We need a left prosthetic hand for our rehabilitation lab's grip studies. The plastic hands we have bend under load and tell us nothing about what the fingers feel, so this one should be metal, with five working fingers, and report the load on each. It must pinch between thumb and index finger with 10 N at the pads while the other three stay out of the way. It must also wrap round odd shapes with 4 N at the pad of each of those three, even when one finger touches first. Knuckles and thumb should turn at 70° a second. It has to keep its grip with the motors' current off, and an open finger should survive a 50 N push on its pad. Use is indoors and dry.

Our volunteers' forearm sockets end in a round wrist, 50 mm across. The stump fills most of the socket, so drives and electronics go in the hand. From the socket's end face to the straight fingertips I can accept 235 mm, and 105 mm across the knuckles. Keep it under 650 g with its wrist end but without the battery, because people wear it for hours. Power is a 7.4 V pack on the belt, and commands come from two muscle electrodes giving 0 to 4.5 V. The hand must come off the socket quickly for bench work.

We'll build about ten a year in our own workshop, which has a small mill, a lathe and a printer, and we can send sheet out for cutting. Try to keep parts and labour near 8,000 euros a hand. Students will repair it, so a finger must be replaceable without scrapping its neighbours.

## Design

**What the grips ask of the knuckles**

The longest fingers measure 47 + 23.5 + 19.5 mm, and the pad load acts 6 mm short of the end. That is 84 mm from the knuckle with the finger straight, so 4 N asks 0.34 N m. The little finger, at 60.5 mm, asks 0.24 N m. The index is 3 mm shorter than the long fingers, and 10 N on it straight asks 0.81 N m. In a pinch it is curled, the load passes about 30 mm from the knuckle, and 0.30 N m is enough.

**Three drives, because five weigh too much**

A motor for every finger would give the most freedom. Each finger gearmotor weighs 52.5 g, and two more would take the hand from 565 to 670 g, over the limit. One motor for all four fingers fails the other way: the index could not pinch alone. So the index has its own drive, the other three fingers share one, and the thumb has the third. All three use the same stepper, which also helps the price.

A gearmotor in line with the knuckle shaft would need no bevel gears, but the row of fingers is 81 mm wide between its outer faces and the gearmotor is 42 mm long. That makes 123 mm, against 105 allowed. The finger gearmotors therefore stand upright in the palm, and a 2:1 bevel pair turns each shaft.

**Torque and speed from a 16 mm stepper**

The stepper gives about 3 mN m. Through a 256:1 planetary head and the bevel pair, at 60% efficiency, that is 3 × 512 × 0.6 = 0.92 N m; I rate it at 0.9. At 70° a second the motor turns at 70/6 × 512 = 5,970 rpm, which is near its limit on 7.4 V.

At the middle of the bevel teeth the force is 0.9 N m / 8 mm = 113 N. A bronze bush in the finger base carries the pinion, so the 3 mm shaft of the gear head does not take this load alone.

**Three fingers on one shaft**

If they were fixed to the shaft, the first finger to touch would stop the others. Each crank instead turns loose and is driven through a torsion spring. The long fingers' springs give 6 N mm a degree, with 8° of preload and 45° of lag: 6 × 53 = 318 N mm. The little finger meets an object first, so it has a softer spring and 68° of lag. A dog on the crank ends the travel both ways and protects the wire.

Each crank is also the force sensor, with a strain gauge on each flank of its 3.6 mm arm. The controller stops this drive when one crank reads 0.3 N m.

**Links inside the fingers**

Tendons would be slimmer, but they only pull and need retensioning. Rigid links push and pull and stay set, which suits a hand that students repair. A drive link runs from the 6 mm crank to a pin 3.4 mm from the middle joint, and a crossed link bends the tip with that joint. A light return spring keeps the finger straight until its first segment meets something. Then it curls.

That action spoils a pinch. With 10 N at the index pad, the drive link gives the middle joint 300/6 × 3.4 = 170 N mm, while the load asks about 295, so the finger would uncurl. A fixed cam at the index knuckle and a push link curl the joint to 42° as the finger closes, and prop it there.

**A thumb drive that leaves room in the palm**

The same kind of gearmotor on the thumb's axis would stand 42 mm high where the object should lie. A strain wave gear of 100:1 with its pulley is about 23 mm high, and a 24:10 belt brings the power from a stepper beside it. This gives 3 × 240 × 0.62 = 0.45 N m.

The pinch acts at most 10.8 mm to the side of the thumb's axis, which asks 0.11 N m. Its main effect is to tip the thumb, so a spherical bearing under the bracket shares that load with the gear. The thumb's lean is set by hand over 30° and clamped by an M4 screw. The pinch puts 10 N × 66 mm = 0.66 N m on this clamp, against an estimated 3.5.

**Materials and processes for ten hands a year**

Ten a year cannot pay for casting dies, so the frame, finger bases, finger segments and thumb bracket are milled from 7075. The first and second segments are split lengthwise, so a cutter reaches every wall and the links drop in from the side.

- The back cover and palm plate are 0.76 mm 5052 sheet, laser cut. The two 0.91 mm side shells are pressed after cutting.
- Drive links are cut from hard 301 strip and reamed. Crossed links are bronze.
- Shafts are 420 steel, turned, hardened and ground to 3.97 mm, and run in turned bronze bushes.
- Cranks and spring supports are milled from 42CrMo4 and nickel plated. Their inside corners allow for a 1.6 mm cutter.
- The socket end and wire cover are printed in PA12. The palm cushion is moulded rubber, and the finger pads are cut from sheet.

Motors, gear heads, strain wave gear, belt, spherical bearing, plain pins and screws are bought. The bevel gears come from a gear cutter.

**Wires that cross moving joints**

One board in the palm holds the controller, drivers and gauge converters. A gauge lead winds on a collar beside its crank as the finger closes, and a slit bush grips it below. The two gauges on the thumb's arm have a short lead to the gauge on its torque bar, and from there one four-core lead takes both signals to the board. Hall chips read magnets on the two knuckle shafts and the thumb, to check the counted steps. Power and electrode signals enter through an M8 plug at the wrist.

**Assembly and repair**

Each finger is stacked on its near plate and closed by the far one. The fingers stand in their bases, and the shaft slides through by hand. Bases and thumb drive then go on the frame, followed by board, covers and shells. For a repair, the end cheek comes off and the shaft is drawn out by its clip. The covers and side shells come off too, to unplug the finger's gauge lead from the board. On the index and middle finger this also gives access to the screw of the gear hood.

**Check against the brief**

- Pinch, 10 N: the drive has the torque (0.30 of 0.9 N m). The grip itself is to be tested. The other three fingers stay open on their own drive: met.
- Wrap, 4 N a finger: missed on a straight middle or ring finger, where the 0.3 N m limit gives 3.6 N. Torque is enough once the load passes within 75 mm of the knuckle. The little finger has enough when straight, but only once the shaft has run 62° ahead of it. Long fingers touching with it stop the drive at 42°, where it gives 2.8 N. It takes stronger drive springs with more preload, in wider fingers because the present coils fill their room, and a higher limit, all sized for a late finger too. As three straight fingers ask 2 × 0.34 + 0.24 = 0.92 N m, and more when one has touched first, the 0.9 N m drive has to be worked out again with them.
- One finger touching first: 45° of lag, 68° on the little finger, but missed on a straight long finger that touches 20° late. When the first finger reads 0.3 N m, the late one's spring gives 6 × (50 − 20) = 180 N mm, or 2.1 N. Odd shapes to be tested.
- 70° a second: missed on the index, whose shaft turns 54° for 33° at the knuckle while the cam bends the middle joint: 70 × 33/54 = 43° a second. It needs a gear head of about 0.6 times the ratio, which still gives 0.55 N m. The rest is to be tested under load.
- Grip without current: relies on motor detent and high ratios, with no brake; to be tested. The detent must hold up to 0.9/512 = 1.8 mN m, less friction, or a brake is needed.
- 50 N on an open finger: to be tested. The heel lies only 6.8 mm behind the axis, so the knuckle sees 50 × 84/6.8, or about 620 N. The 2 mm joint pins have to be worked out first. On the thumb, 50 N × 66 mm = 3.3 N m comes too near the clamp's estimated 3.5, so it needs a stronger one.
- Load on each finger: the gauges of all five are to be tested. The one on the thumb's torque bar reads only the torque about its upright axis and so sees little of a pinch. Two more therefore sit on the side of the bracket's arm, which a pinch bends by 10 N × 89 mm = 0.89 N m. In a section of 12 × 8.5 mm, 3.1 mm from its middle, that is 4.5 MPa, or a strain of 63 millionths. With a gauge factor near 100 the converter gets about 10 mV. The lever changes by up to 6% with the thumb's lean, so this pair is calibrated again after each setting.
- Length: met, 120 + 90 + 1 = 211 mm of 235, if the printed socket end replaces 50 mm of the volunteer's own. Added to it, it makes 261 mm and misses. Width: 91.8 mm now, which leaves 13 mm for the wider fingers; to be checked with the new springs.
- Mass: 565 g by estimate, before the fingers grow wider; to be weighed.
- Wrist and supply: the 50 mm diameter, 7.4 V and two electrode inputs are met. How the printed socket end joins each volunteer's own socket is still open.
- Quick removal: met, with one M5 bolt and one push-on plug.
- Finger replacement: met, since the shaft draws out.
- 8,000 euros: not costed. Three drives with the same stepper, and milled parts without dies serve it. Hardening, grinding and plating are beyond your workshop's machines and have to be quoted.

There are no seals, so the hand must stay dry. Pushed sideways at its pad, which at full lean is 75 mm from its axis, the thumb holds only 0.45/0.075 = 6 N at rated torque.

The hand modelled below still has the weaker springs. We can't release it for your grip studies until they are changed and the three-finger drive, index gear head, joint pins and thumb clamp are settled.

design.py (build123d, millimetres) builds the pieces and their assembly, and ends with product, the parts list, where each made piece names the folder of its shop programs. Its other words: bodies: what moves as one, the first standing still; joins: how the copies of a body hold; joints: a tree, each at 0 in the pose drawn; stops: copies that meet at the end of a range; loops: pins that close a linkage; couples: gears, screws, belts and cables; followers: pushed along until they touch; springs: their two ends; cables: drawn only; order: each copy with the way it comes from, and how far; show: about six seconds of the product at work; yearly: how many are made in a year; spec: the ratings, loads, sizes and flows of such a product; drives: what moves each axis; tools: tool points with their payload. Part 1 of 4:

FILE: design.py
"""Five-fingered left-hand prosthesis with three stepper motors and thirteen joints."""

import math
from collections import namedtuple
from functools import cache
from math import acos, asin, atan2, degrees, dist, hypot, pi, radians, sqrt

from build123d import *

# z runs from wrist to fingers, x out of the palm, y from thumb to little finger. Angles in the side view count from z toward x.


def sin(a):
    return math.sin(radians(a))


def cos(a):
    return math.cos(radians(a))


def tan(a):
    return math.tan(radians(a))


def polar(r, a, at=(0, 0)):
    return at[0] + r * sin(a), at[1] + r * cos(a)


# Pins and screws
PIN, KNURL, KNURL_L = 2, 2.06, 2  # hardened stainless, m6; the pins of the finger joints are knurled at their near end
PIN_FAST, PIN_FREE = 2.02, 2.03  # reamed: for a pin that is knurled or bonded, and for one that turns
LINK_PIN, LINK_PIN_FIT, PIN_EDGE = 2.5, 2.47, 0.1  # eye of a drive link, and the head of the stepped pin that runs in it
CLEAR = {1.6: 1.8, 2: 2.2, 2.5: 2.7, 3: 3.2, 4: 4.2, 5: 5.2}
COUNTERBORE = {1.6: 3.3, 2: 4.2, 3: 6.2, 4: 7.3}
CAP_HEAD = {1.6: (3, 1.5), 2: (3.8, 1.5), 2.5: (4.5, 2), 3: (5.5, 2.5), 5: (8.5, 4)}  # ISO 4762: head, key
PAN_HEAD, LOW_HEAD = (5, 2.1), (7, 2.8)  # ISO 7045 M2.5 and DIN 7984 M4: head, height
SUNK_HEAD, COVER_HEAD, COVER_RIM = 4.5, 3, 0.3  # ISO 10642 M2; ISO 7046 M1.6, and the rim of its head
PITCH = {1.6: 0.35, 2: 0.4, 2.5: 0.45, 3: 0.5, 4: 0.7}
LEAD_IN = 0.3

# Socket and wrist
SOCKET_H, SOCKET_WALL, SOCKET_FLANGE = 50, 2.5, 6  # only the wrist end of the socket
SOCKET_TOP_R, SOCKET_SWELL, SOCKET_FOOT_R = 25.3, (29.2, 35), 33
PANEL_R, PANEL_T, PANEL_Z, PANEL_D, PANEL_HOLE = 28.5, 2, 15, 22, 12.3  # flats for connector and switch
CONNECTOR_AT, SWITCH_AT = 180, 120  # round the socket
ADAPTER_D, ADAPTER_H, ADAPTER_EDGE = 50, 8.5, 5
SPIGOT_D, SPIGOT_H, RECESS_D, RECESS_UP = 30, 3, 26, 7
BOSS_D, BOSS_TOP, BOSS_HALF, BOSS_STEP, BOSS_EDGE = 30, 22, 9.5, 10.5, 1.5
CREST_D, CREST_HALF, CREST_TOP = 21, 5.5, 25.8  # over the bolt, between the legs
ADAPTER_SCREW_R, ADAPTER_SCREWS, ADAPTER_SEAT = 19.3, (20, 200), 5
WIRE_HOLE_D, WIRE_HOLE_AT = 5, 172
BOLT_Z = 69.5

# Palm; heights count from the lower edge of the shells
PALM_Z = 100
BACK_X, DECK_X, NECK_X = -12.4, -9.7, 0.8  # back of the frame, face of its plate, front of its neck
NECK_HALF, NECK_TOP, NECK_FLOOR_X, LEG_R = 13, -9, -8.5, 8.5
LEG_KNEE, BRIDGE_X = 1, 3.5  # the legs slope up to a bridge, which rests on the crest before and behind the bolt
CHANNEL_FOOT, WIRE_SLOT = -21.5, (17, -5.5)
CHANNEL_NEAR = -10  # this wall clears the thumb's stepper over the whole length of its slots
SHELF_T, SHELF_HALF, SHELF_X, SHELF_GAP = 2.5, 44, 8.5, (-30, 17)  # widths
PLATE_HALF, PLATE_SHOULDER, PLATE_TOP = 35.5, 50, 63
RIBS = [(-20.5, 4, -4.5, 10.5), (1.2, 4, -5, 10.5), (31.5, 4, -6, 5.5)]  # y, width, top, start
PALM_POSTS, PALM_POST = [(-20.5, 26), (-20.5, 43), (1.2, 41)], (4, 6)  # on the ribs, under the palm plate
PLATE_WINDOWS = [(-10, 14, 16, 42), (19.5, 9, 12, 36)]  # y, width, from, to
BOOT_Z, BOOT_SEAT_X, BOOT_SEAT_D, BOOT_D, BOOT_HOLE = -16.3, -10.3, 14.5, 14, 8.2  # the hole takes an M8 panel plug
M8_FLATS, M8_NUT, M8_THREAD, M8_TAIL, M8_PIN_R = 10, 2.5, 10, 7, 1.75  # IEC 61076-2-104
TIE_RECESS, TIE_SLOT = (-3.6, -13.8, 6, 7.4, 0.6), (-2.8, -15.5, 4, 1.8)
TIE_AT, TIE_HOLE, TIE_W, TIE_T, TIE_HEAD, TIE_FRONT = (-2.5, -13), 3.5, 2.5, 1, (3.6, 5, 4.7), 4.25  # binds the harness to the far wall of the neck
WIRE_COVER_T, WIRE_COVER_FOOT, WIRE_COVER_Y, WIRE_COVER_TAB = 1.2, -21.4, (-2.1, 15.5, 18.3), (8, 9.5)  # near edge, far wall and its flare
WIRE_COVER_SCREW, WIRE_COVER_EAR, WIRE_COVER_TONGUE = (20.5, -4.9), (2.2, 1.5), [(6.5, -9), (8.2, -4.5)]  # the ear's radius and thickness
SHELL_T, SHELL_HALF, SHELL_R, SHELL_FRONT_X = 0.91, 45.8, 8.5, 11.4
SHELL_BACK_END, SHELL_FRONT_END, SHELL_NOTCH, SHELL_HOLE = 24.3, 32.5, 7.8, 2  # where the shells end
SHELL_RIM = [(-14, 63), (-6, 52.5), (4, 47.3), (13, 45.7)]  # its upper edge from the side
SHOULDER_Z, SHOULDER_SLOPE, SHOULDER_R = 39.5, 0.5, 28  # the shell curls in toward its rim
COVER_T, COVER_HALF, COVER_SIDE, COVER_TOP = 0.76, 36.5, 60.5, 68
COVER_SCREWS = [(s * 27.3, z) for s in (-1, 1) for z in (18, 46)]
FRONT_X, FRONT_HALF, FRONT_TOP = 9.7, 35.5, 60  # palm plate
FRONT_CUT = [(6, 0), (6, 11), (-7, 20.3)]  # round the thumb drive
CUSHION_Y, CUSHION_Z = (-29, 32), (20.3, 51)  # width
CUSHION_ROWS = [(0, 0, 0, 0), (3.5, 0.7, 0.1, 1), (6, 2.5, 0.3, 4), (7.5, 5, 0.8, 8), (8.1, 8, 2, 12)]  # height; drawn in at the sides, below, above
BOARD_T, BOARD_Y, BOARD_Z, STANDOFF_L = 1.2, (9, 40), (1.5, 56), 12
BOARD_HOLES, BOARD_BOSS = [(y, z) for y in (13, 29.5) for z in (5.5, 40.5)], 2.75
SOCKETS = {"index gauge": (13.4, 52.4), "middle gauge": (20.8, 52.4), "ring gauge": (28.2, 52.4), "little gauge": (35.6, 52.4), "index angle": (20.8, 46.8), "three-finger angle": (35.6, 46.8),
           "thumb gauge": (21.2, 5), "thumb angle": (36.2, 5.5), "index motor": (12.6, 31.5), "three-finger motor": (12.6, 22.7), "thumb motor": (12.6, 13.9), "supply": (36, 15.5)}  # on the board
BOARD_X = FRONT_X - STANDOFF_L - BOARD_T

# Fingers; widths count from a finger's middle plane
KNUCKLE_X, KNUCKLE_Z = -1.5, 170
FIRST_HALF, PLATE_T, WALL_T, EDGE_R = 8, 1.5, 1.1, 1
HEEL_X, STOP_DEPTH, HEEL_RISE, FIRST_BELLY = -6.8, 7, 25, 12  # heel and palm edge meet the base at 0 and 90 degrees
FIRST_END, FIRST_END_BACK, FIRST_END_PALM = 4.6, -5.2, 5.9
WALL_START, PAD_START = 9.5, 13
FIRST_SCREW, FIRST_SCREW_SEAT, FIRST_BOSS = (-0.5, 13.6), 2.1, (3, 1.8)  # with the radius of its near and its far boss
JOINT_FACE, JOINT_FACE_DEEP = 3.6, 0.25  # the ring round the pin of a middle or tip joint
LEG_PIN = (-3.3, -7)  # from the middle joint: the return spring bears on it
SECOND_HALF, SECOND_SEAM, SECOND_R, SECOND_PALM, SECOND_NOSE = 4.8, 2.4, 5.2, 4.4, 1.85
SECOND_SCREW, SECOND_BOSS, JOINT_BUSH, JOINT_BUSH_FIT = (-2.6, 8.2), 1.7, 3, 2.98
SECOND_GROOVE = (1.8, 5.5, 1, 0.2)  # along the near face: x, distance from each joint, width, depth
TIP_HALF, TIP_NOSE_HALF, TIP_R, TIP_FORK, TIP_EDGE = 7, 4.8, 4.8, 5.5, 1.2
PAD_T, SIDE_PLAY = 1, 0.1
FLEX, TIP_SET = 90, 4  # travel of a joint; bend of the tip on a straight finger
CRANK_R, DRIVE_R, DRIVE_AT = 6, 3.4, -132  # pins of the drive link
CROSS_R, CROSS_AT, TIP_PIN_R, TIP_PIN_AT = 3.2, 121, 3.1, -149  # pins of the crossed link
LINK_T, LINK_W, LINK_Y, LINK_EYE = 1.52, 2.5, 6.38, 2.1
CROSS_T, CROSS_W, CROSS_Y, EYE_R = 1.21, 2, 2.3, 1.9
LEG_PIN_L, LEG_PIN_END = 8, CROSS_Y - CROSS_T - SIDE_PLAY  # in the index, the leg pin's end keeps the push link on the lid's pin
RETURN_WIRE, RETURN_COIL_R, RETURN_TURNS, RETURN_PRELOAD, COIL_GAP = 0.5, 1.85, 7, 22, 0.02  # 0.126 N mm a degree, 1280 MPa when curled

# Inside a knuckle, from the near side: gear or spacer, spring support, crank and retaining sleeve
WHEEL_BACK, WHEEL_FACE, SUPPORT_Y, CRANK_FACE, CRANK_Y, END_PLAY = -6.4, -4.9, 1.1, 3.2, 4.8, 0.05
JOURNAL, JOURNAL_FIT = 5.5, 5.45  # bore of plates and cranks; sleeves and hubs
SLEEVE_EDGE, SLEEVE_COLLAR, SPACER_D = 0.2, 7, 13
CAM_BORE, CRANK_HUB = 7, 6.95
CRANK_ARM, NOTCH_R, NOTCH_FOOT, FAN_R, FAN_FROM = 3.6, 1.2, 3.6, 6.6, 68  # the arm bends between two notches; the fan fences the gauge lead off from the gears
DRUM_R, SEAT_AT, SEAT_W, EAR_R, EAR_H, EAR_TO = 4.7, 188, 1.65, 6.55, 1, 125  # the spring's arbor, where its coil ends, and the slot and ear that hold each leg
DOG_R, DOG_ARC, DOG_TO, DOG_Y, DOG_PLAY, MILL_R = 2.8, 45, 296, -1.5, 0.15, 0.8  # the crank's dog, in a groove of the support
DRIVE_COIL_R, HOOK_R, HOOK, HOOK_LEG = 5.8, 3, 65, 4
Drive = namedtuple("Drive", "wire turns floor preload lag")  # floor: where the coil ends; lag: how far a finger can stay behind the shaft before its dog takes the load
# The dog ends a spring's travel at half the wire's strength, which it bears for a million grips.
LONG_DRIVE = Drive(1.5, 4, WHEEL_FACE, 8, 45)  # 6 N mm a degree: 48 at rest, 318 (3.8 N at the pad, 1060 MPa) at the dog
LITTLE_DRIVE = Drive(1.4, 5, -5.9, 5, 68)
DRIVES = {"middle": LONG_DRIVE, "ring": LONG_DRIVE, "little": LITTLE_DRIVE}

# A fixed cam and a push link curl the index as it closes, and prop its middle joint in a pinch
PUSH_L, PUSH_FOOT, PUSH_SLOPE = 37, 5, 35  # from the eye to the crown of its solid foot; the crown's radius, and the slope beside it
PUSH_HALF, PUSH_NECK, PUSH_SLOT, PUSH_TRAVEL, PUSH_COLLAR = 3.4, 1.6, 3.8, (28, 33), 2.6  # at the drive's peak it carries 340 N, with 570 MPa behind the foot
CAM_Y, CAM_BASE, CAM_NOSE, CAM_RISE, CAM_LEG, CAM_ARCH = 0.8, 4.4, 1.4, 42, 5, -6.2

# Knuckle bases, with heights from the knuckle axis
BAY_PLAY, STACK_PLAY, LUG_T = 0.25, 0.15, 2
BUSH_SEAT, BUSH_FIT, BUSH_FLANGE, FLANGE_T = 7, 7.03, 9, 0.5
BAY, BUSH_L = FIRST_HALF + BAY_PLAY, LUG_T + FLANGE_T
CHEEK_Y = 4 * BAY + 3 * BUSH_L
LITTLE_Y = CHEEK_Y - BUSH_L - BAY
RING_Y = LITTLE_Y - BUSH_L - 2 * BAY
MIDDLE_Y = RING_Y - BUSH_L - 2 * BAY
INDEX_Y = -LITTLE_Y
INDEX_LUGS = [-CHEEK_Y, INDEX_Y + BAY + FLANGE_T]  # where each begins
GROUP_LUGS = [y - BAY - BUSH_L for y in (MIDDLE_Y, RING_Y, LITTLE_Y)] + [CHEEK_Y - LUG_T]
BASE_BACK, BASE_FRONT, BASE_SLOT, BASE_UNDER, FOOT_UNDER, FOOT_FRONT = DECK_X - KNUCKLE_X, FRONT_X - KNUCKLE_X, -10, -12, -21.5, -3
SLOT_HALF, LUG_TOP, LEDGE = FIRST_HALF - PLATE_T, 5.3, (4.5, 4.2)  # the far rail widens to a ledge under the gauge lead
BASE_SCREW_Z = (-9.5, -18.5)
INDEX_FEET = [(INDEX_LUGS[1] + LUG_T - 1.8, 3.6)]  # y, width
GROUP_FEET = [(y + LUG_T / 2, 4) for y in GROUP_LUGS[1:3]]
GAUGE_HOLE, GAUGE_HOLE_D, LEAD_SLIT = (7.2, 5), 2, 0.9
SENSOR_LEAD, LEAD_GRIP, LEAD_BUSH_L = 0.7, 0.55, 2  # a sensor's lead, and the hole of each bush and grommet that grips it
SHAFT_D, NOSE_D, SHAFT_PLAY, SHAFT_FLAT, NOSE_CONE = 4, 3, 0.03, 1.5, (0.25, 0.8)  # the bores; a shaft is smaller by its play, and slides in by hand
FLAT_BORE, FLAT_BORE_FLAT = 4.04, 1.53
CLIP_GROOVE, CLIP_D, CLIP_T, CLIP_GAP, CLIP_W, CLIP_LAND = 3.2, 7, 0.6, 2.7, 0.64, 1  # DIN 6799 3.2, and its groove
SHAFT_OUT, CLIP_ROOM = 1.7, (7.6, 0.75)  # the clip is shut in between bush and cheek, and leaves its shaft 0.1 each way
MAGNET_D, MAGNET_T, MAGNET_SEAT = 2.5, 1, 0.2  # it stands proud of a steel shaft, which would short its field
CHEEK_T, CHEEK_POCKET, CHEEK_SEAT, CHEEK_SCREWS = 5.4, 4.6, 2.3, [(-5.3, -0.7), (5.2, -1.2)]
CHEEK_OUTLINE = [(-8.2, -11.7, 0.5), (-4, -17.2, 12), (5.6, -22, 20), (13.3, -23.4, 0.5), (13.6, -18, 10), (8.6, 1.7, 3.5), (4.7, 1.7, 1.3), (2.4, 5.1, 4), (-8.2, 4.4, 5)]
SENSOR_W, SENSOR_UP, SENSOR_DOWN, SENSOR_PADS, SENSOR_T, SENSOR_PLAY = 5.4, 2.7, 7.5, -5.9, 0.8, 0.2  # angle board, from its chip

# A hood round each bevel gear, from the knuckle axis
HOOD_R, HOOD_T, HOOD_Y, HOOD_EYE, HOOD_GAP = 10.3, 0.8, (-6.35, 0.6), 6.9, 5.2  # the eye passes spring or cam, and the gap the pinion
HOOD_FEET, HOOD_FOOT_TOP, HOOD_STEP = (-8.1, 11), -7.4, (-2.8, 0.5)  # the step clears the screws of the gearmotor
HOOD_SCREW, HOOD_PEG, PEG_D, PEG_FIT, PEG_L = (9.4, -4.5), (-6.7, -4.7), 1.6, 1.54, 1.5

# Finger drives: 16 mm stepper with planetary head, and a bevel pair
MOTOR_D, MOTOR_L, HEAD_L, HEAD_PILOT, HEAD_SCREW_R, HEAD_SHAFT, HEAD_FLAT = 16, 19, 23, 7, 6.5, 3, 1
MODULE, GEAR_TEETH, PINION_TEETH, FACE_W, BACKLASH = 0.5, 36, 18, 2.3, 0.06
APEX_Y, PINION_FOOT, PINION_D, PINION_HUB = -1.05, -10.9, 9.4, 6.98
PINION_SEAT, PINION_BUSH = 9.5, (HEAD_PILOT + 0.02, 9.47, 2.4)  # pinion and bush pass the seat, so a drive comes out whole; bore, outside, length

# Thumb; heights count from the underside of the strain wave gear
THUMB_X, THUMB_Y, THUMB_Z, THUMB_TURN, THUMB_RANGE = 11, -19, 97, -6, (-50, 10)
UNIT_D, UNIT_L, UNIT_PILOT, UNIT_SCREW_R, UNIT_SCREWS, UNIT_RATIO = 20, 13.4, 10, 7.5, (180, 300, 60), 100
GUARD_D, GUARD_BORE, GUARD_FROM, GUARD_TO, GUARD_OPEN = 18.6, 17, 12.4, 22.8, (3.5, 14.2)
GUARD_STEP = 15.3  # up to here it is flush with the gear
GUARD_NOTCH = (-4, 18.5)  # where the index's gearmotor stands beside it
OUTPUT_D, OUTPUT_END, INPUT_D = 5, -6, 2
BELT_PITCH, BELT_TEETH, BELT_W, BELT_C, BELT_WAY, BIG_TEETH, SMALL_TEETH = 2, 38, 3, 20.5, 121, 24, 10
PULLEY_Z, PULLEY_FLANGE, PULLEY_FACE, PULLEY_HUB = 13.8, 0.5, 3.5, (7, 3.7)
STEPPER_AT = (BELT_C * cos(BELT_WAY), BELT_C * sin(BELT_WAY))
STEPPER_Z, STEPPER_PILOT, STEPPER_SHAFT, STEPPER_SCREW_R, TENSION = 11, 6, 1.5, 5.5, 0.6
RING_T, RING_SINK, SEAT_TOP, SEAT_SCREWS = 3, 1.5, 12.6, [(-20.5, 5), (-12.5, 5)]  # the screws on the frame
POST_AT, POST_HALF, POST_R = (3, 13.7), 2.2, 3
DOWEL_HALF, DOWEL_L, DOWEL_OUT, DOWEL_FREE = 3.2, 6, 2.7, 2.01
HUB_R, HUB_TOP, HUB_FOOT, HUB_WINDOW, WINDOW_R = 9, -3.5, -17, (-3.5, 5.5, -13.7, -7.2), 1.6
BAR_HUB, BAR_WAIST, BAR_SEAT, BAR_PIN_Z, SPRING_PIN = 8.5, 3.6, 5, -4, 1.5
BALL_BORE, BALL_SEAT, BALL_W, BALL_RING, BALL_D = 4, 12, 5, 3, 8  # GE 4 C, ISO 12240-1
FOOT_TOP, FOOT_T, FOOT_R, FOOT_CHAMFER, FOOT_LID_T = -17.3, 6.8, 7.2, 2.6, 0.46
ARM_HALF, ARM_INSIDE, ARM_R, TANG_HALF = 6, 10.4, 6.6, 2.5
SETTING, SETTING_LEAN, SETTING_RANGE = (19.3, 30), 48, 15
HEEL, HEEL_R = (4, 3), 1  # corners of the tang, which end its travel
SLOT_FLOOR = SETTING[1] - HEEL[1] * cos(SETTING_RANGE) - HEEL[0] * sin(SETTING_RANGE) - HEEL_R
COLLAR_D, COLLAR_FROM, COLLAR_TO, COLLAR_GROOVES, COLLAR_FLAT, TANG_R = 13.5, 7, 20, (9.5, 15), 5.9, 5.7
ROD_D, ROD_END, THUMB_SCREW_Z = 5.5, 44.5, 40.5
ROD_FROM, ROD_FLOOR, ROD_PIN_Z, ROD_PIN = 9.5, 8.5, 12.3, 2  # inside the collar
THUMB_TIP_HALF, THUMB_TAPER, THUMB_PAD_T, THUMB_PAD_W = 6.5, (57, 70), 1.5, 7
THUMB_TIP = [(4.4, 34.8, 2), (4.4, 46.2, 6), (-2.4, 70.3, 1.3), (-10.8, 64.4, 7), (-4.5, 43, 15), (-4.5, 34.8, 1.3)]

# Tweezers; along and across their middle line
TWEEZERS_AT, TWEEZERS_Y, TWEEZERS_RISE, TWEEZERS_T, TWEEZERS_ROOT, TWEEZERS_SHUT = (22.6, 155.3), -27, 33, 1, 4, 6
UPPER_LEG = [(-10, 0, 0), (0, 0, 20), (36, 3.8, 200), (71, 6.8, 200), (110, 7.4, 25), (126, 3.8, 0)]
LOWER_LEG = [(-10, 0, 0), (0, 0, 20), (55, -6.3, 200), (126, -10, 0)]

Size = namedtuple("Size", "first second tip window")
INDEX, LONG, LITTLE = Size(44, 23.5, 19.5, (17.5, 34.5, 5.6)), Size(47, 23.5, 19.5, (17.5, 37.5, 5.6)), Size(30, 20.5, 16, (17, 22, 3.6))
Finger = namedtuple("Finger", "y size knuckle middle")
FINGERS = {"index": Finger(INDEX_Y, INDEX, 42, 42), "middle": Finger(MIDDLE_Y, LONG, 59, 30), "ring": Finger(RING_Y, LONG, 38, 22), "little": Finger(LITTLE_Y, LITTLE, 6, 1)}
GROUP = ("middle", "ring", "little")


# ---------------------------------------------------------------- outlines and linkages

def side(y):
    """A sketch in x and z; it extrudes toward -y."""
    return Plane.XZ.offset(-y)


def front(x):
    """A sketch in y and z; it extrudes toward +x."""
    return Plane.YZ.offset(x)


def level(z):
    return Plane.XY.offset(z)


def way(p, q):
    return degrees(atan2(q[1] - p[1], q[0] - p[0]))


def step(p, heading, length):
    return p[0] + length * cos(heading), p[1] + length * sin(heading)


def corners(points, closed=True):
    """For each point (u, v, radius): where its arc starts, the heading there, its radius, and its turn to the left."""
    found = []
    for k, p in enumerate(points):
        before, after = way(points[k - 1], p), way(p, points[(k + 1) % len(points)])
        if not closed and k in (0, len(points) - 1):
            found.append((p[:2], before if k else after, 0, 0))
            continue
        turn, r = (after - before + 180) % 360 - 180, p[2] if len(p) > 2 else 0
        found.append((step(p, before, -r * tan(abs(turn) / 2)), before, r, turn))
    return found


def trace(arcs, shift=0):
    """Start, middle and end of each arc, shifted to the right."""
    for start, heading, r, turn in arcs:
        left = math.copysign(1, turn)
        centre = step(start, heading + 90, left * r)
        yield [step(centre, heading + f * turn - 90, left * r + shift) for f in (0, 0.5, 1)]


def face_of(arcs):
    edges = []
    for (a, b, c), following in zip(arcs, arcs[1:] + arcs[:1]):
        if dist(a, c) > 1e-6:
            edges.append(Edge.make_three_point_arc(a, b, c))
        if dist(c, following[0]) > 1e-6:
            edges.append(Edge.make_line(c, following[0]))
    face = Face(Wire(edges))
    return face if face.normal_at().Z > 0 else -face


def rounded(points):
    """A polygon whose corners (u, v, radius) are rounded."""
    return face_of(list(trace(corners(points))))


def strip(points, thick):
    """The section of a bent strip that lies to the right of a line with rounded corners."""
    arcs = corners(points, closed=False)
    return face_of(list(trace(arcs)) + [a[::-1] for a in trace(arcs, thick)][::-1])


def tangent(a, b):
    """Heading of the line from circle a to circle b (u, v, radius), with a positive radius on its left."""
    return way(a, b) + degrees(asin(round((a[2] - b[2]) / dist(a[:2], b[:2]), 12)))


def wrapped(circles):
    """The outline round circles, anticlockwise; a negative radius is a hollow."""
    arcs = []
    for before, c, after in zip(circles[-1:] + circles, circles, circles[1:] + circles[:1]):
        come, go = tangent(before, c), tangent(c, after)
        turn = (go - come) % 360 if c[2] > 0 else -((come - go) % 360)
        arcs.append([step(c, come + f * turn - 90, c[2]) for f in (0, 0.5, 1)])
    return face_of(arcs)


def lead_in(mouth, out, d, size=LEAD_IN):
    """The chamfer at the mouth of a bore."""
    with Locations(Plane(origin=mouth, z_dir=out)):
        Cone(d / 2, d / 2 + size, size, align=(Align.CENTER, Align.CENTER, Align.MAX), mode=Mode.SUBTRACT)


def between(p, q, v):
    """The point at height v on the line from p to q."""
    return p[0] + (q[0] - p[0]) * (v - p[1]) / (q[1] - p[1]), v


def bearing(p, q):
    return 90 - way(p, q)


def reach(centre, r, p, length, sense):
    """Angle of a crank of radius r whose pin is that length away from p."""
    d = dist(centre, p)
    return bearing(centre, p) + sense * degrees(acos((r * r + d * d - length * length) / (2 * r * d)))


def cross_length(size):
    return round(dist(polar(CROSS_R, CROSS_AT), polar(TIP_PIN_R, TIP_PIN_AT + TIP_SET, (0, size.second))), 1)


def crank_angle(size, middle):
    """Of the crank against the first segment; the drive link is as long as that segment."""
    return reach((0, 0), CRANK_R, polar(DRIVE_R, DRIVE_AT + middle, (0, size.first)), size.first, -1)


def tip_angle(size, middle):
    """Of the tip joint, which the crossed link turns with the middle joint."""
    pin = reach((0, size.second), TIP_PIN_R, polar(CROSS_R, CROSS_AT - middle), cross_length(size), 1)
    return (pin - TIP_PIN_AT + 180) % 360 - 180


CRANK = {name: f.knuckle + crank_angle(f.size, f.middle) for name, f in FINGERS.items()}
LAGS = {name: CRANK["middle"] - CRANK[name] for name in GROUP}
SHAFT_TURN = {"index": CRANK["index"], "group": CRANK["middle"]}


# ---------------------------------------------------------------- finger: each segment stands on its joint, along z

def first_corners(size):
    end = size.first + FIRST_END
    return [(HEEL_X, -STOP_DEPTH), (0, -STOP_DEPTH), (STOP_DEPTH, STOP_DEPTH * (tan(HEEL_RISE) - 1), STOP_DEPTH), (STOP_DEPTH, FIRST_BELLY, 30), (FIRST_END_PALM, end, 5.5), (FIRST_END_BACK, end, 4)]


def first_pins(size):
    return [(0, size.first), polar(CROSS_R, CROSS_AT, (0, size.first))]


def leg_pin(size):
    return LEG_PIN[0], size.first + LEG_PIN[1]


def first_half(size, near):
    """One side of the first segment, with its share of the walls. The drive link runs along the far plate."""
    out = -1 if near else 1
    heel, *_, belly, palm_end, back_end = first_corners(size)
    start, end, width = size.window
    with BuildPart() as half:
        with BuildSketch(side(out * FIRST_HALF)) as outline:
            add(rounded(first_corners(size)))
        extrude(amount=out * PLATE_T)
        fillet(half.faces().sort_by(Axis.Y)[0 if near else -1].edges().sort_by(Axis.Z)[1:], EDGE_R)  # the heel bears with its whole width
        inside = side(out * (FIRST_HALF - PLATE_T))
        with BuildSketch(inside):  # palm wall
            x, top = between(belly, palm_end, size.first - 6)
            Polygon((STOP_DEPTH - WALL_T, WALL_START), (9, WALL_START), (9, top), (x - WALL_T, top), (STOP_DEPTH - WALL_T, FIRST_BELLY), align=None)
            add(outline.sketch_local, mode=Mode.INTERSECT)
        extrude(amount=out * (FIRST_HALF - PLATE_T))
        boss_h = out * (FIRST_HALF - PLATE_T) - (CROSS_Y - CROSS_T - SIDE_PLAY if size is INDEX else 0)
        with BuildSketch(inside):  # screw boss
            with Locations(FIRST_SCREW):
                Circle(FIRST_BOSS[0 if near else 1])
        extrude(amount=boss_h)
        if size is INDEX and not near:  # the push link slides between this collar and the near boss
            with BuildSketch(inside):
                with Locations(FIRST_SCREW):
                    Circle(PUSH_COLLAR)
            extrude(amount=FIRST_HALF - PLATE_T - CROSS_Y - SIDE_PLAY)
        if near:
            low, high = between(heel, back_end, WALL_START), between(heel, back_end, size.first - 9)
            with BuildSketch(inside):  # back wall, up to the link
                Polygon(low, (low[0] + WALL_T, low[1]), (high[0] + WALL_T, high[1]), high, align=None)
            extrude(amount=-(FIRST_HALF - PLATE_T + SECOND_HALF - SIDE_PLAY))
            with BuildSketch(inside):  # thrust pad beside the second segment, and a web to the boss
                with Locations((0, high[1])):
                    Rectangle(20, 20, align=(Align.CENTER, Align.MIN))
                add(outline.sketch_local, mode=Mode.INTERSECT)
            extrude(amount=-(FIRST_HALF - PLATE_T - SECOND_HALF - SIDE_PLAY))
            with BuildSketch(inside):
                (x, z), wall = FIRST_SCREW, [(u + WALL_T, v) for u, v in (low, high)]
                add(rounded([between(low, high, z - 2), (x, z - 2), (x, z + 3), (*between(*wall, z + 3), 1.7), between(*wall, z + 5), between(low, high, z + 5)]))
            extrude(amount=boss_h)
        with BuildSketch(side(0)):
            Circle(JOURNAL / 2)
            with Locations(*first_pins(size), *([leg_pin(size)] if near else [])):
                Circle(PIN_FAST / 2)
            with Locations(FIRST_SCREW):
                Circle((CLEAR[2] if near else 2) / 2)
            with Locations((0, (start + end) / 2)):
                SlotOverall(end - start, width, rotation=90)
        extrude(amount=FIRST_HALF, both=True, mode=Mode.SUBTRACT)
        lead_in((0, out * (FIRST_HALF - PLATE_T), 0), (0, -out, 0), JOURNAL)
        if near:
            for p, d, depth in ((FIRST_SCREW, COUNTERBORE[2], FIRST_SCREW_SEAT), (first_pins(size)[0], JOINT_FACE, JOINT_FACE_DEEP)):
                with BuildSketch(side(-FIRST_HALF)):
                    with Locations(p):
                        Circle(d / 2)
                extrude(amount=-depth, mode=Mode.SUBTRACT)
    return half.part


def make_index_near_plate():
    return first_half(INDEX, True)


def make_index_far_plate():
    return first_half(INDEX, False)


def make_long_near_plate():
    return first_half(LONG, True)


def make_long_far_plate():
    return first_half(LONG, False)


def make_little_near_plate():
    return first_half(LITTLE, True)


def make_little_far_plate():
    return first_half(LITTLE, False)


def second_circles(size):
    """Hub, palm corner, nose, the notch for the tip's link pin, and the corner of the back."""
    m = size.second
    return [(0, 0, SECOND_R), (SECOND_PALM - 1.5, m - 1.8, 1.5), (0, m, SECOND_NOSE), (*polar(TIP_PIN_R, TIP_PIN_AT, (0, m)), -1.2), (-3.5, m - 4.8, 0.8)]


def second_plate(size, y, thick):
    """The ends of the curved slot stop the middle joint."""
    with BuildPart() as plate:
        with BuildSketch(side(y)):
            add(wrapped(second_circles(size)))
            with Locations((0, 0), (0, size.second)):
                Circle(PIN_FREE / 2, mode=Mode.SUBTRACT)
            SlotArc(Edge.make_three_point_arc(*(polar(CROSS_R, CROSS_AT - f * FLEX) for f in (0.02, 0.5, 0.98))), PIN + 0.2, mode=Mode.SUBTRACT)
        extrude(amount=thick)
    return plate.part


def second_tray(size):
    m = size.second
    with BuildPart() as tray:
        add(second_plate(size, PLATE_T - SECOND_HALF, PLATE_T))
        with BuildSketch(side(SECOND_SEAM)):
            with Locations((0, m / 2)):
                Rectangle(12, m - 11)
            add(wrapped(second_circles(size)), mode=Mode.INTERSECT)
            add(wrapped([(0, 0, SECOND_R - WALL_T), (0.2, m, 3.2)]), mode=Mode.SUBTRACT)
            with Locations(SECOND_SCREW):
                Circle(SECOND_BOSS)
            with Locations((SECOND_SCREW[0] - 1, SECOND_SCREW[1])):
                Rectangle(2, 2 * SECOND_BOSS - 0.1)
        extrude(amount=SECOND_SEAM + SECOND_HALF - PLATE_T)
        with BuildSketch(side(0)):
            with Locations(SECOND_SCREW):
                Circle(1.6 / 2)
        extrude(amount=SECOND_HALF, both=True, mode=Mode.SUBTRACT)
        x, clear, width, depth = SECOND_GROOVE
        with BuildSketch(side(-SECOND_HALF)):
            with Locations((x, m / 2)):
                SlotOverall(m - 2 * clear, width, rotation=90)
        extrude(amount=-depth, mode=Mode.SUBTRACT)
    return tray.part


def second_lid(size):
    with BuildPart() as lid:
        add(second_plate(size, SECOND_HALF, SECOND_HALF - SECOND_SEAM))
        with BuildSketch(side(SECOND_HALF)):
            Circle(JOINT_BUSH / 2)
            with Locations(polar(DRIVE_R, DRIVE_AT)):
                Circle(PIN_FAST / 2)
            with Locations(SECOND_SCREW):
                Circle(CLEAR[1.6] / 2)
        extrude(amount=SECOND_HALF, mode=Mode.SUBTRACT)
        with BuildSketch(side(SECOND_HALF)):
            with Locations(SECOND_SCREW):
                Circle(COUNTERBORE[1.6] / 2)
        extrude(amount=1.6, mode=Mode.SUBTRACT)
    return lid.part


def make_joint_bush():
    """In the lid, which takes the drive link's thrust"""
    return ring(PIN_FREE, JOINT_BUSH_FIT, 0, SECOND_HALF - SECOND_SEAM)


def make_second_tray():
    return second_tray(LONG)


def make_second_lid():
    return second_lid(LONG)


def make_little_tray():
    return second_tray(LITTLE)


def make_little_lid():
    return second_lid(LITTLE)


def tip_corners(size):
    return [(TIP_R - 0.2, -TIP_R, 4.5), (TIP_R - 0.2, 0.55 * size.tip, 12), (0.9, size.tip, 3), (-4.1, size.tip, 2.5), (-TIP_R, -TIP_R, 4.5)]


def tapered(half, nose_half, start, end):
    """A digit from its back: straight up to start, then drawn in on an arc toward its end."""
    run, drop = end - start, half - nose_half
    r = (run * run + drop * drop) / (2 * drop)
    turn = degrees(asin(run / r)) + 4
    knee = start + r * tan(turn / 2)
    top = step((half, knee), 90 + turn, r * tan(turn / 2) + 1)
    return rounded([(half, -10), (half, knee, r), top, (-top[0], top[1]), (-half, knee, r), (-half, -10)])


def flank_edges(part):
    """The edges round both side faces of a digit."""
    flanks = [f for f in part.faces() if abs(f.normal_at().Y) > 0.7]
    return [e for e in part.edges() if sum(e in f.edges() for f in flanks) == 1]


def fingertip(size):
    with BuildPart() as tip:
        with BuildSketch(side(0)):
            add(rounded(tip_corners(size)))
        extrude(amount=TIP_HALF + 1, both=True)
        with BuildSketch(front(0)):
            add(tapered(TIP_HALF, TIP_NOSE_HALF, size.tip - 12, size.tip))
        extrude(amount=10, both=True, mode=Mode.INTERSECT)
        fillet(flank_edges(tip.part), TIP_EDGE)
        with BuildSketch(level(TIP_FORK)):  # the fork
            Rectangle(12, 2 * (SECOND_HALF + SIDE_PLAY))
        extrude(amount=-12, mode=Mode.SUBTRACT)
        with BuildSketch(side(0)):
            with Locations((0, 0), polar(TIP_PIN_R, TIP_PIN_AT)):
                Circle(PIN_FAST / 2)
        extrude(amount=TIP_HALF, both=True, mode=Mode.SUBTRACT)
        with BuildSketch(side(-TIP_HALF)):
            Circle(JOINT_FACE / 2)
        extrude(amount=-JOINT_FACE_DEEP, mode=Mode.SUBTRACT)
    return tip.part


def make_fingertip():
    return fingertip(LONG)


def make_little_fingertip():
    return fingertip(LITTLE)


def link(length, width, thick, eye, hole):
    """Its pins stand on z, at 0 and at its length."""
    neck = sqrt((eye + 1) ** 2 - (width / 2 + 1) ** 2) + 0.05
    x = width / 2 + 1
    with BuildPart() as bar:
        with BuildSketch(side(0)):
            add(wrapped([(0, 0, eye), (x, neck, -1), (x, length - neck, -1), (0, length, eye), (-x, length - neck, -1), (-x, neck, -1)]))
            with Locations((0, 0), (0, length)):
                Circle(hole / 2, mode=Mode.SUBTRACT)
        extrude(amount=thick)
    return bar.part


def make_index_drive_link():
    return link(INDEX.first, LINK_W, LINK_T, LINK_EYE, LINK_PIN)


def make_long_drive_link():
    return link(LONG.first, LINK_W, LINK_T, LINK_EYE, LINK_PIN)


def make_little_drive_link():
    return link(LITTLE.first, LINK_W, LINK_T, LINK_EYE, LINK_PIN)


def make_crossed_link():
    return link(cross_length(LONG), CROSS_W, CROSS_T, EYE_R, PIN_FREE)


def make_little_crossed_link():
    return link(cross_length(LITTLE), CROSS_W, CROSS_T, EYE_R, PIN_FREE)


def make_push_link():
    """Its eye on the origin hangs on the lid's pin; its slot slides on the screw boss, and its foot rests on the cam."""
    x, neck, (start, end) = CROSS_W / 2 + 1, PUSH_NECK + 2, PUSH_TRAVEL
    low, high = sqrt((EYE_R + 1) ** 2 - x * x) + 0.05, start - sqrt((PUSH_HALF + 2) ** 2 - neck * neck) - 0.05
    apex = PUSH_L - PUSH_FOOT + PUSH_FOOT / cos(PUSH_SLOPE)
    shoulder = apex - PUSH_HALF * tan(PUSH_SLOPE)
    with BuildPart() as bar:
        with BuildSketch(side(0)):
            add(wrapped([(0, 0, EYE_R), (x, low, -1), (neck, high, -2), (0, start, PUSH_HALF), (-neck, high, -2), (-x, low, -1)]))
            add(rounded([(PUSH_HALF, start), (PUSH_HALF, shoulder, 1), (0, apex, PUSH_FOOT), (-PUSH_HALF, shoulder, 1), (-PUSH_HALF, start)]))
            Circle(PIN_FREE / 2, mode=Mode.SUBTRACT)
            with Locations((0, (start + end) / 2)):
                SlotCenterToCenter(end - start, PUSH_SLOT, rotation=90, mode=Mode.SUBTRACT)
        extrude(amount=CROSS_T)
    return bar.part


PIN_HEAD_L = LINK_T + 0.1
CRANK_PIN_L, LID_PIN_L = CRANK_Y - CRANK_FACE, SECOND_HALF - CROSS_Y + CROSS_T + 0.05


def stepped_pin(shank):
    """Its head lies over z = 0, and is caught between its seat and the far plate."""
    r, head, c = PIN / 2, LINK_PIN_FIT / 2, PIN_EDGE
    return turned((0, -shank), (r - c, -shank), (r, c - shank), (r, 0), (head, 0), (head, PIN_HEAD_L - c), (head - c, PIN_HEAD_L), (0, PIN_HEAD_L))


def make_crank_pin():
    return stepped_pin(CRANK_PIN_L)


def make_lid_pin():
    return stepped_pin(LID_PIN_L)


def tip_pad_line(size):
    _, belly, nose, *_ = tip_corners(size)
    return [(belly[0], TIP_FORK + 0.3), belly, nose, (nose[0] - 2.3, nose[1])]


def thumb_pad_line():
    _, _, end, belly, hollow, base = THUMB_TIP
    return [step(end, way(end, belly), 1.5), belly, hollow, (base[0], base[1] + 1.5)]


def bent_pad(line, width, thick):
    with BuildPart() as pad:
        with BuildSketch(side(0)):
            add(strip(line, thick))
        extrude(amount=width / 2, both=True)
    return pad.part


TIP_PAD_W = 7.5
FLAT_PADS = {"first": (13, 23), "second": (9, 10.5), "short": (9, 8), "collar": (6, 10)}  # width, length


def flat_pad(name):
    """It lies on x = 0 and runs up from z = 0."""
    width, length = FLAT_PADS[name]
    with BuildPart() as pad:
        with BuildSketch(front(0)):
            RectangleRounded(width, length, 1, align=(Align.CENTER, Align.MIN))
        extrude(amount=PAD_T)
    return pad.part


def make_first_pad():
    return flat_pad("first")


def make_second_pad():
    return flat_pad("second")


def make_short_pad():
    return flat_pad("short")


def make_collar_pad():
    return flat_pad("collar")


def make_tip_pad():
    return bent_pad(tip_pad_line(LONG), TIP_PAD_W, PAD_T)


def make_little_tip_pad():
    return bent_pad(tip_pad_line(LITTLE), TIP_PAD_W, PAD_T)


def make_thumb_pad():
    return bent_pad(thumb_pad_line(), THUMB_PAD_W, THUMB_PAD_T)


# ---------------------------------------------------------------- inside the knuckles

def flatted(d, flat):
    """A round with one flat toward the sketch's y."""
    half = sqrt(d * d / 4 - flat * flat)
    return face_of([[(-half, flat), (0, -d / 2), (half, flat)]])


def shaft_bore():
    """The cutter runs out beyond each edge of the shaft's flat."""
    with BuildSketch() as bore:
        add(flatted(FLAT_BORE, FLAT_BORE_FLAT))
        with Locations((0, FLAT_BORE_FLAT - MILL_R)):
            SlotCenterToCenter(2 * sqrt(((SHAFT_D - SHAFT_PLAY) / 2) ** 2 - SHAFT_FLAT ** 2), 2 * MILL_R)
    return bore.face()


def sector(r, start, end):
    return face_of([[polar(r, a) for a in (start, (start + end) / 2, end)], [(0, 0)] * 3])


def jaw(inner, outer, start, end):
    """Part of a ring, with round inner corners."""
    with BuildSketch() as part:
        add(sector(outer, start, end))
        Circle(inner, mode=Mode.SUBTRACT)
        fillet(part.vertices().sort_by_distance((0, 0, 0))[:2], MILL_R)
    return part.face()


def hub_and_wing(hub, wing, start, end):
    with BuildSketch() as part:
        Circle(hub)
        add(sector(wing, start, end))
        fillet([v for v in part.vertices() if any(dist((v.X, v.Y), polar(hub, a)) < 0.01 for a in (start, end))], MILL_R)
    return part.face()


def spring_ear(sense):
    return hub_and_wing(DRUM_R, EAR_R, *sorted(SEAT_AT + sense * a for a in (HOOK, EAR_TO)))


def spring_seat(sense):
    """The slot for one end of a drive spring: a hook that runs on from the coil in that sense, and a straight leg."""
    hook = [polar(HOOK_R, SEAT_AT + sense * a, polar(DRIVE_COIL_R - HOOK_R, SEAT_AT)) for a in (0, HOOK / 2, HOOK)]
    with BuildSketch() as slot:
        SlotArc(Wire([Edge.make_three_point_arc(*hook), Edge.make_line(hook[-1], polar(HOOK_LEG, SEAT_AT + sense * (HOOK + 90), hook[-1]))]), SEAT_W)
    return slot.face()


NOTCH_Z = sqrt((NOTCH_FOOT + NOTCH_R) ** 2 - (CRANK_ARM / 2 + NOTCH_R) ** 2)
BORE_LEAD = 0.8  # it takes in the flat too


def crank_plate():
    """Torque sensor: the torque comes in at the hub and bends the arm, which has a gauge on each flank and the drive link at its end."""
    half = [(*polar(FAN_R - 1, FAN_FROM), 1), (CRANK_ARM / 2 + NOTCH_R, NOTCH_Z, -NOTCH_R)]
    with BuildPart() as plate:
        with BuildSketch(side(CRANK_Y)):
            add(wrapped([*half, (0, CRANK_R, CRANK_ARM / 2), *[(-x, z, r) for x, z, r in half[::-1]], (0, 0, FAN_R)]))
            with Locations((0, CRANK_R)):
                Circle(PIN_FAST / 2, mode=Mode.SUBTRACT)
        extrude(amount=CRANK_Y - CRANK_FACE)
    return plate.part


def make_sensor_crank():
    """It turns on the retaining sleeve, between that sleeve's collar and the spring support."""
    with BuildPart() as crank:
        add(crank_plate())
        with BuildSketch(side(CRANK_FACE)) as drum:
            add(hub_and_wing(CRANK_HUB / 2, DRUM_R, SEAT_AT - EAR_TO, DOG_TO))
            add(spring_seat(-1), mode=Mode.SUBTRACT)
        extrude(amount=CRANK_FACE - SUPPORT_Y - END_PLAY)
        with BuildSketch(side(CRANK_FACE)):
            add(sector(EAR_R, SEAT_AT - EAR_TO, SEAT_AT - HOOK))
            add(spring_seat(-1), mode=Mode.SUBTRACT)
        extrude(amount=EAR_H)
        with BuildSketch(side(SUPPORT_Y + END_PLAY)):
            add(jaw(DOG_R, DRUM_R, DOG_TO - DOG_ARC, DOG_TO))
        extrude(amount=SUPPORT_Y + END_PLAY - DOG_Y)
        with BuildSketch(side(CRANK_Y)):
            Circle(JOURNAL / 2)
        extrude(amount=CRANK_Y - SUPPORT_Y, mode=Mode.SUBTRACT)
        lead_in((0, CRANK_Y, 0), (0, 1, 0), JOURNAL)
    return crank.part


def make_index_crank():
    """It needs no spring, and sits on the flat of its shaft."""
    with BuildPart() as crank:
        add(crank_plate())
        with BuildSketch(side(CRANK_FACE)):
            Circle(CRANK_HUB / 2)
            add(shaft_bore(), mode=Mode.SUBTRACT)
        extrude(amount=CRANK_FACE - WHEEL_FACE)
        with BuildSketch(side(CRANK_Y)):
            Circle(JOURNAL / 2)
        extrude(amount=CRANK_Y - SUPPORT_Y, mode=Mode.SUBTRACT)
        lead_in((0, CRANK_Y, 0), (0, 1, 0), JOURNAL)
        lead_in((0, WHEEL_FACE, 0), (0, -1, 0), 2 * SHAFT_FLAT, BORE_LEAD)
    return crank.part


def spring_support(drive):
    """Arbor and seat of the drive spring. One end of its groove holds the preload and pulls the finger open; the other ends the lag."""
    with BuildPart() as support:
        with BuildSketch(side(SUPPORT_Y)):
            Circle(DRUM_R)
        extrude(amount=SUPPORT_Y - drive.floor)
        with BuildSketch(side(drive.floor)):
            add(spring_ear(1))
        extrude(amount=-EAR_H)
        with BuildSketch(side(SUPPORT_Y)):
            add([shaft_bore(), spring_seat(1)])
        extrude(amount=SUPPORT_Y - drive.floor, mode=Mode.SUBTRACT)
        with BuildSketch(side(SUPPORT_Y)):
            add(jaw(DOG_R - DOG_PLAY, EAR_R, DOG_TO - DOG_ARC - drive.lag, DOG_TO))
        extrude(amount=SUPPORT_Y - DOG_Y + DOG_PLAY, mode=Mode.SUBTRACT)
        lead_in((0, SUPPORT_Y, 0), (0, 1, 0), 2 * SHAFT_FLAT, BORE_LEAD)
    return support.part


def make_spring_support():
    return spring_support(LONG_DRIVE)


def make_little_spring_support():
    return spring_support(LITTLE_DRIVE)


SLEEVE_L = BAY - SUPPORT_Y - STACK_PLAY


def sleeve_profile():
    r, c, low, high = JOURNAL_FIT / 2, SLEEVE_EDGE, CRANK_Y + END_PLAY - SUPPORT_Y, -WHEEL_BACK - SUPPORT_Y
    return [(r - c, 0), (r, c), (r, low), (SLEEVE_COLLAR / 2, low), (SLEEVE_COLLAR / 2, high), (r, high), (r, SLEEVE_L - c), (r - c, SLEEVE_L)]


def make_retaining_sleeve():
    """Journal of crank and far plate; its collar holds the crank in place, and the gauge lead winds on it."""
    bore = SHAFT_D / 2
    return turned((bore, 0), *sleeve_profile(), (bore + SLEEVE_EDGE, SLEEVE_L), (bore, SLEEVE_L - SLEEVE_EDGE))


def spacer_profile(drive):
    r, c, back = JOURNAL_FIT / 2, SLEEVE_EDGE, BAY + WHEEL_BACK
    return [(r - c, 0), (r, c), (r, back), (SPACER_D / 2, back), (SPACER_D / 2, BAY + drive.floor)]


def spacer_sleeve(drive):
    """Where there is no bevel gear: journal of the near plate, and floor of the drive spring."""
    bore, length = SHAFT_D / 2, BAY + drive.floor
    return turned((bore, 0), *spacer_profile(drive), (bore + LEAD_IN, length), (bore, length - LEAD_IN))


def make_spacer_sleeve():
    return spacer_sleeve(LONG_DRIVE)


def make_little_spacer_sleeve():
    return spacer_sleeve(LITTLE_DRIVE)


def push_foot(middle):
    """The centre of the push link's crown, in the first segment."""
    pin = polar(DRIVE_R, DRIVE_AT + middle, (0, INDEX.first))
    return step(pin, way(pin, FIRST_SCREW), PUSH_L - PUSH_FOOT)


CAM_R = hypot(*push_foot(FINGERS["index"].middle)) - PUSH_FOOT


def make_pinch_cam():
    """It rides on the hub of the index crank; its legs straddle the pinion and stand on the base, so it does not turn. Past its rise it dwells."""
    c, floor = MILL_R, BASE_SLOT + END_PLAY
    leg = [(CAM_LEG - 2 * c, CAM_ARCH - 2 * c, -2 * c), (CAM_LEG + c, floor + c, c), (CAM_R - c, floor + c, c)]
    with BuildPart() as cam:
        with BuildSketch(side(CAM_Y)):
            add(wrapped([*leg, (0, 0, CAM_R), (*polar(CAM_R - CAM_NOSE, CAM_RISE), CAM_NOSE), (0, 0, CAM_BASE), *[(-x, z, r) for x, z, r in leg[::-1]]]))
        extrude(amount=CAM_Y - CRANK_FACE + END_PLAY)
        with BuildSketch(side(CAM_Y)):
            Circle(CAM_BASE)
        extrude(amount=CAM_Y - WHEEL_FACE - END_PLAY)
        with BuildSketch(side(0)):
            Circle(CAM_BORE / 2)
        extrude(amount=BAY, both=True, mode=Mode.SUBTRACT)
        lead_in((0, CRANK_FACE - END_PLAY, 0), (0, 1, 0), CAM_BORE)
    return cam.part

def make_pinion_bush():
    """On the pilot of the gear head, which it centres in the base; the pinion's hub runs in it, so the base takes the tooth force."""
    bore, outside, length = PINION_BUSH
    r, c = outside / 2, LEAD_IN
    return turned((bore / 2, 0), (r, 0), (r, length - c), (r - c, length), (bore / 2, length))


def make_gear_hood():
    """Stands on the floor of a base, on a peg and a screw; the finger's walls pass round it."""
    (back, nose), (near, far) = HOOD_FEET, HOOD_Y
    with BuildPart() as hood:
        with BuildSketch(side(far)) as outline:
            Circle(HOOD_R)
            with Locations((0, HOOD_FOOT_TOP)):
                Rectangle(2 * HOOD_R, HOOD_R, align=(Align.CENTER, Align.MAX), mode=Mode.SUBTRACT)
            add(rounded([(back, BASE_SLOT), (nose, BASE_SLOT), (nose, HOOD_FOOT_TOP, 0.5), (0, HOOD_FOOT_TOP), (0, 0), (back, 0)]))
            fillet([v for v in outline.vertices() if v.Y < 0 and abs(hypot(v.X, v.Y) - HOOD_R) < 0.01], 1.2)
            Circle(HOOD_EYE, mode=Mode.SUBTRACT)
            Rectangle(2 * HOOD_GAP, 2 * HOOD_R, align=(Align.CENTER, Align.MAX), mode=Mode.SUBTRACT)
        extrude(amount=far - near)
        with BuildSketch(side(far - HOOD_T)):
            Circle(HOOD_R - HOOD_T)
        extrude(amount=far - near, mode=Mode.SUBTRACT)
        with BuildSketch(level(BASE_SLOT)):
            with Locations((0, HOOD_STEP[0])):
                Rectangle(2 * nose, far - near, align=(Align.CENTER, Align.MIN))
        extrude(amount=HOOD_STEP[1], mode=Mode.SUBTRACT)
        with BuildSketch(level(BASE_SLOT)):
            with Locations(HOOD_PEG):
                Circle(PEG_FIT / 2)
        extrude(amount=-PEG_L)
        chamfer(hood.edges().group_by(Axis.Z)[0], LEAD_IN)
        with BuildSketch(level(BASE_SLOT)):
            with Locations(HOOD_SCREW):
                Circle(1.6 / 2)
        extrude(amount=HOOD_FOOT_TOP - BASE_SLOT + 1.2, mode=Mode.SUBTRACT)
    return hood.part


def bush_profile():
    r, c, flange = BUSH_FIT / 2, SLEEVE_EDGE, BUSH_FLANGE / 2
    return [(flange, 0), (flange, FLANGE_T), (r, FLANGE_T), (r, BUSH_L - c), (r - c, BUSH_L)]


def flanged_bush(bore):
    """Pressed into a lug up to its flange, which takes the thrust, and then reamed in line with the others. The flange behind a bevel gear is faced to suit the mesh."""
    r, c = bore / 2, SLEEVE_EDGE
    return turned((r, c), (r + c, 0), *bush_profile(), (r + c, BUSH_L), (r, BUSH_L - c))


def make_knuckle_bush():
    return flanged_bush(SHAFT_D)


def make_nose_bush():
    return flanged_bush(NOSE_D)


INDEX_SHAFT_L, GROUP_SHAFT_L = [SHAFT_OUT + bays * (BUSH_L + 2 * BAY) - STACK_PLAY for bays in (1, 3)]
FLAT_FROM = SHAFT_OUT + BUSH_L - 0.2


def knuckle_shaft(length):
    """The magnet's end stands on z = 0. The nose lies beyond its length: it passes each flatted bore and centres it, and a turn of the shaft then finds the flat."""
    with BuildPart() as shaft:
        with BuildSketch(Plane.XZ):
            r, n, c, end = (SHAFT_D - SHAFT_PLAY) / 2, (NOSE_D - SHAFT_PLAY) / 2, 0.2, length + BUSH_L
            Polygon((0, MAGNET_SEAT), (MAGNET_D / 2 + 0.025, MAGNET_SEAT), (MAGNET_D / 2 + 0.025, 0), (r, 0), (r, length - NOSE_CONE[1]), (r - NOSE_CONE[0], length),
                    (n, length), (n, end - c), (n - c, end), (0, end), align=None)
            with Locations((CLIP_GROOVE / 2, CLIP_LAND)):
                Rectangle(r, CLIP_W, align=Align.MIN, mode=Mode.SUBTRACT)
        revolve(axis=Axis.Z)
        with BuildSketch(level(FLAT_FROM)):
            with Locations((0, SHAFT_FLAT + 1)):
                Rectangle(SHAFT_D, 2)
        extrude(amount=length - FLAT_FROM, mode=Mode.SUBTRACT)
    return shaft.part


def make_index_shaft():
    return knuckle_shaft(INDEX_SHAFT_L)


def make_three_finger_shaft():
    return knuckle_shaft(GROUP_SHAFT_L)


Coil = namedtuple("Coil", "wire radius start turn y pitch legs hook free")


def drive_coil(name):
    """From its seat in the crank round to its seat in the support; it fills the room between their floors, and a load winds it tighter."""
    drive = DRIVES[name]
    play = degrees((SEAT_W - drive.wire) / 2 / (DRIVE_COIL_R - HOOK_R) / sin(HOOK))  # each hook springs back against the wall of its slot
    turn = 360 * drive.turns + LAGS[name] - 2 * play
    first, last = CRANK_FACE - drive.wire / 2 - COIL_GAP, drive.floor + drive.wire / 2 + COIL_GAP
    return Coil(drive.wire, DRIVE_COIL_R, SEAT_AT + play, turn, first, (last - first) * 360 / turn, (HOOK_LEG, HOOK_LEG), HOOK, drive.preload + LAGS[name])


def return_coil(name):
    """From the pin in the first segment round the middle joint to the boss in the second."""
    bent = FINGERS[name].middle
    start = -tangent((*LEG_PIN, (PIN + RETURN_WIRE) / 2), (0, 0, -RETURN_COIL_R))
    end = -tangent((0, 0, -RETURN_COIL_R), (*SECOND_SCREW, SECOND_BOSS + RETURN_WIRE / 2)) + bent
    turn = 360 * RETURN_TURNS + (end - start + 180) % 360 - 180
    return Coil(RETURN_WIRE, RETURN_COIL_R, start, turn, PLATE_T - SECOND_HALF + RETURN_WIRE / 2 + COIL_GAP, RETURN_WIRE + COIL_GAP, (8, 8.5), 0, RETURN_PRELOAD + bent)


def coil_leg(c, k):
    """Leg 0 or 1: start, middle and end of its hook, and its tip."""
    a = c.start + k * c.turn
    out, along = Vector(sin(a), 0, cos(a)), Vector(cos(a), 0, -sin(a)) * (1 if k else -1)
    root = out * c.radius + Vector(0, c.y + k * c.pitch * c.turn / 360, 0)
    hook = [root + along * HOOK_R * sin(b) - out * HOOK_R * (1 - cos(b)) for b in (0, c.hook / 2, c.hook)]
    return *hook, hook[-1] + (along * cos(c.hook) - out * sin(c.hook)) * c.legs[k]


def torsion_spring(c):
    with BuildPart() as spring:
        with BuildLine() as wire:
            axes = Plane(origin=(0, c.y, 0), x_dir=(sin(c.start), 0, cos(c.start)), z_dir=(0, c.pitch, 0))
            add(axes * Edge.make_helix(abs(c.pitch), abs(c.pitch) * c.turn / 360, c.radius, lefthand=c.pitch < 0))
            for k in (0, 1):
                *hook, tip = coil_leg(c, k)
                if c.hook:
                    ThreePointArc(hook)
                Line(hook[-1], tip)
        path = wire.wire()
        with BuildSketch(Plane(origin=path @ 0, z_dir=path % 0)):
            Circle(c.wire / 2)
        sweep(path=path, is_frenet=True)
    return spring.part


def make_middle_drive_spring():
    return torsion_spring(drive_coil("middle"))


def make_ring_drive_spring():
    return torsion_spring(drive_coil("ring"))


def make_little_drive_spring():
    return torsion_spring(drive_coil("little"))


def make_index_return_spring():
    return torsion_spring(return_coil("index"))


def make_middle_return_spring():
    return torsion_spring(return_coil("middle"))


def make_ring_return_spring():
    return torsion_spring(return_coil("ring"))


def make_little_return_spring():
    return torsion_spring(return_coil("little"))


def lug_corners():
    return [(BASE_BACK, BASE_UNDER), (BASE_FRONT, BASE_UNDER), (BASE_FRONT, -STOP_DEPTH), (8.4, 0.2, 6), (1.7, LUG_TOP + 0.6, 7), (BASE_BACK, 3.8, 5)]
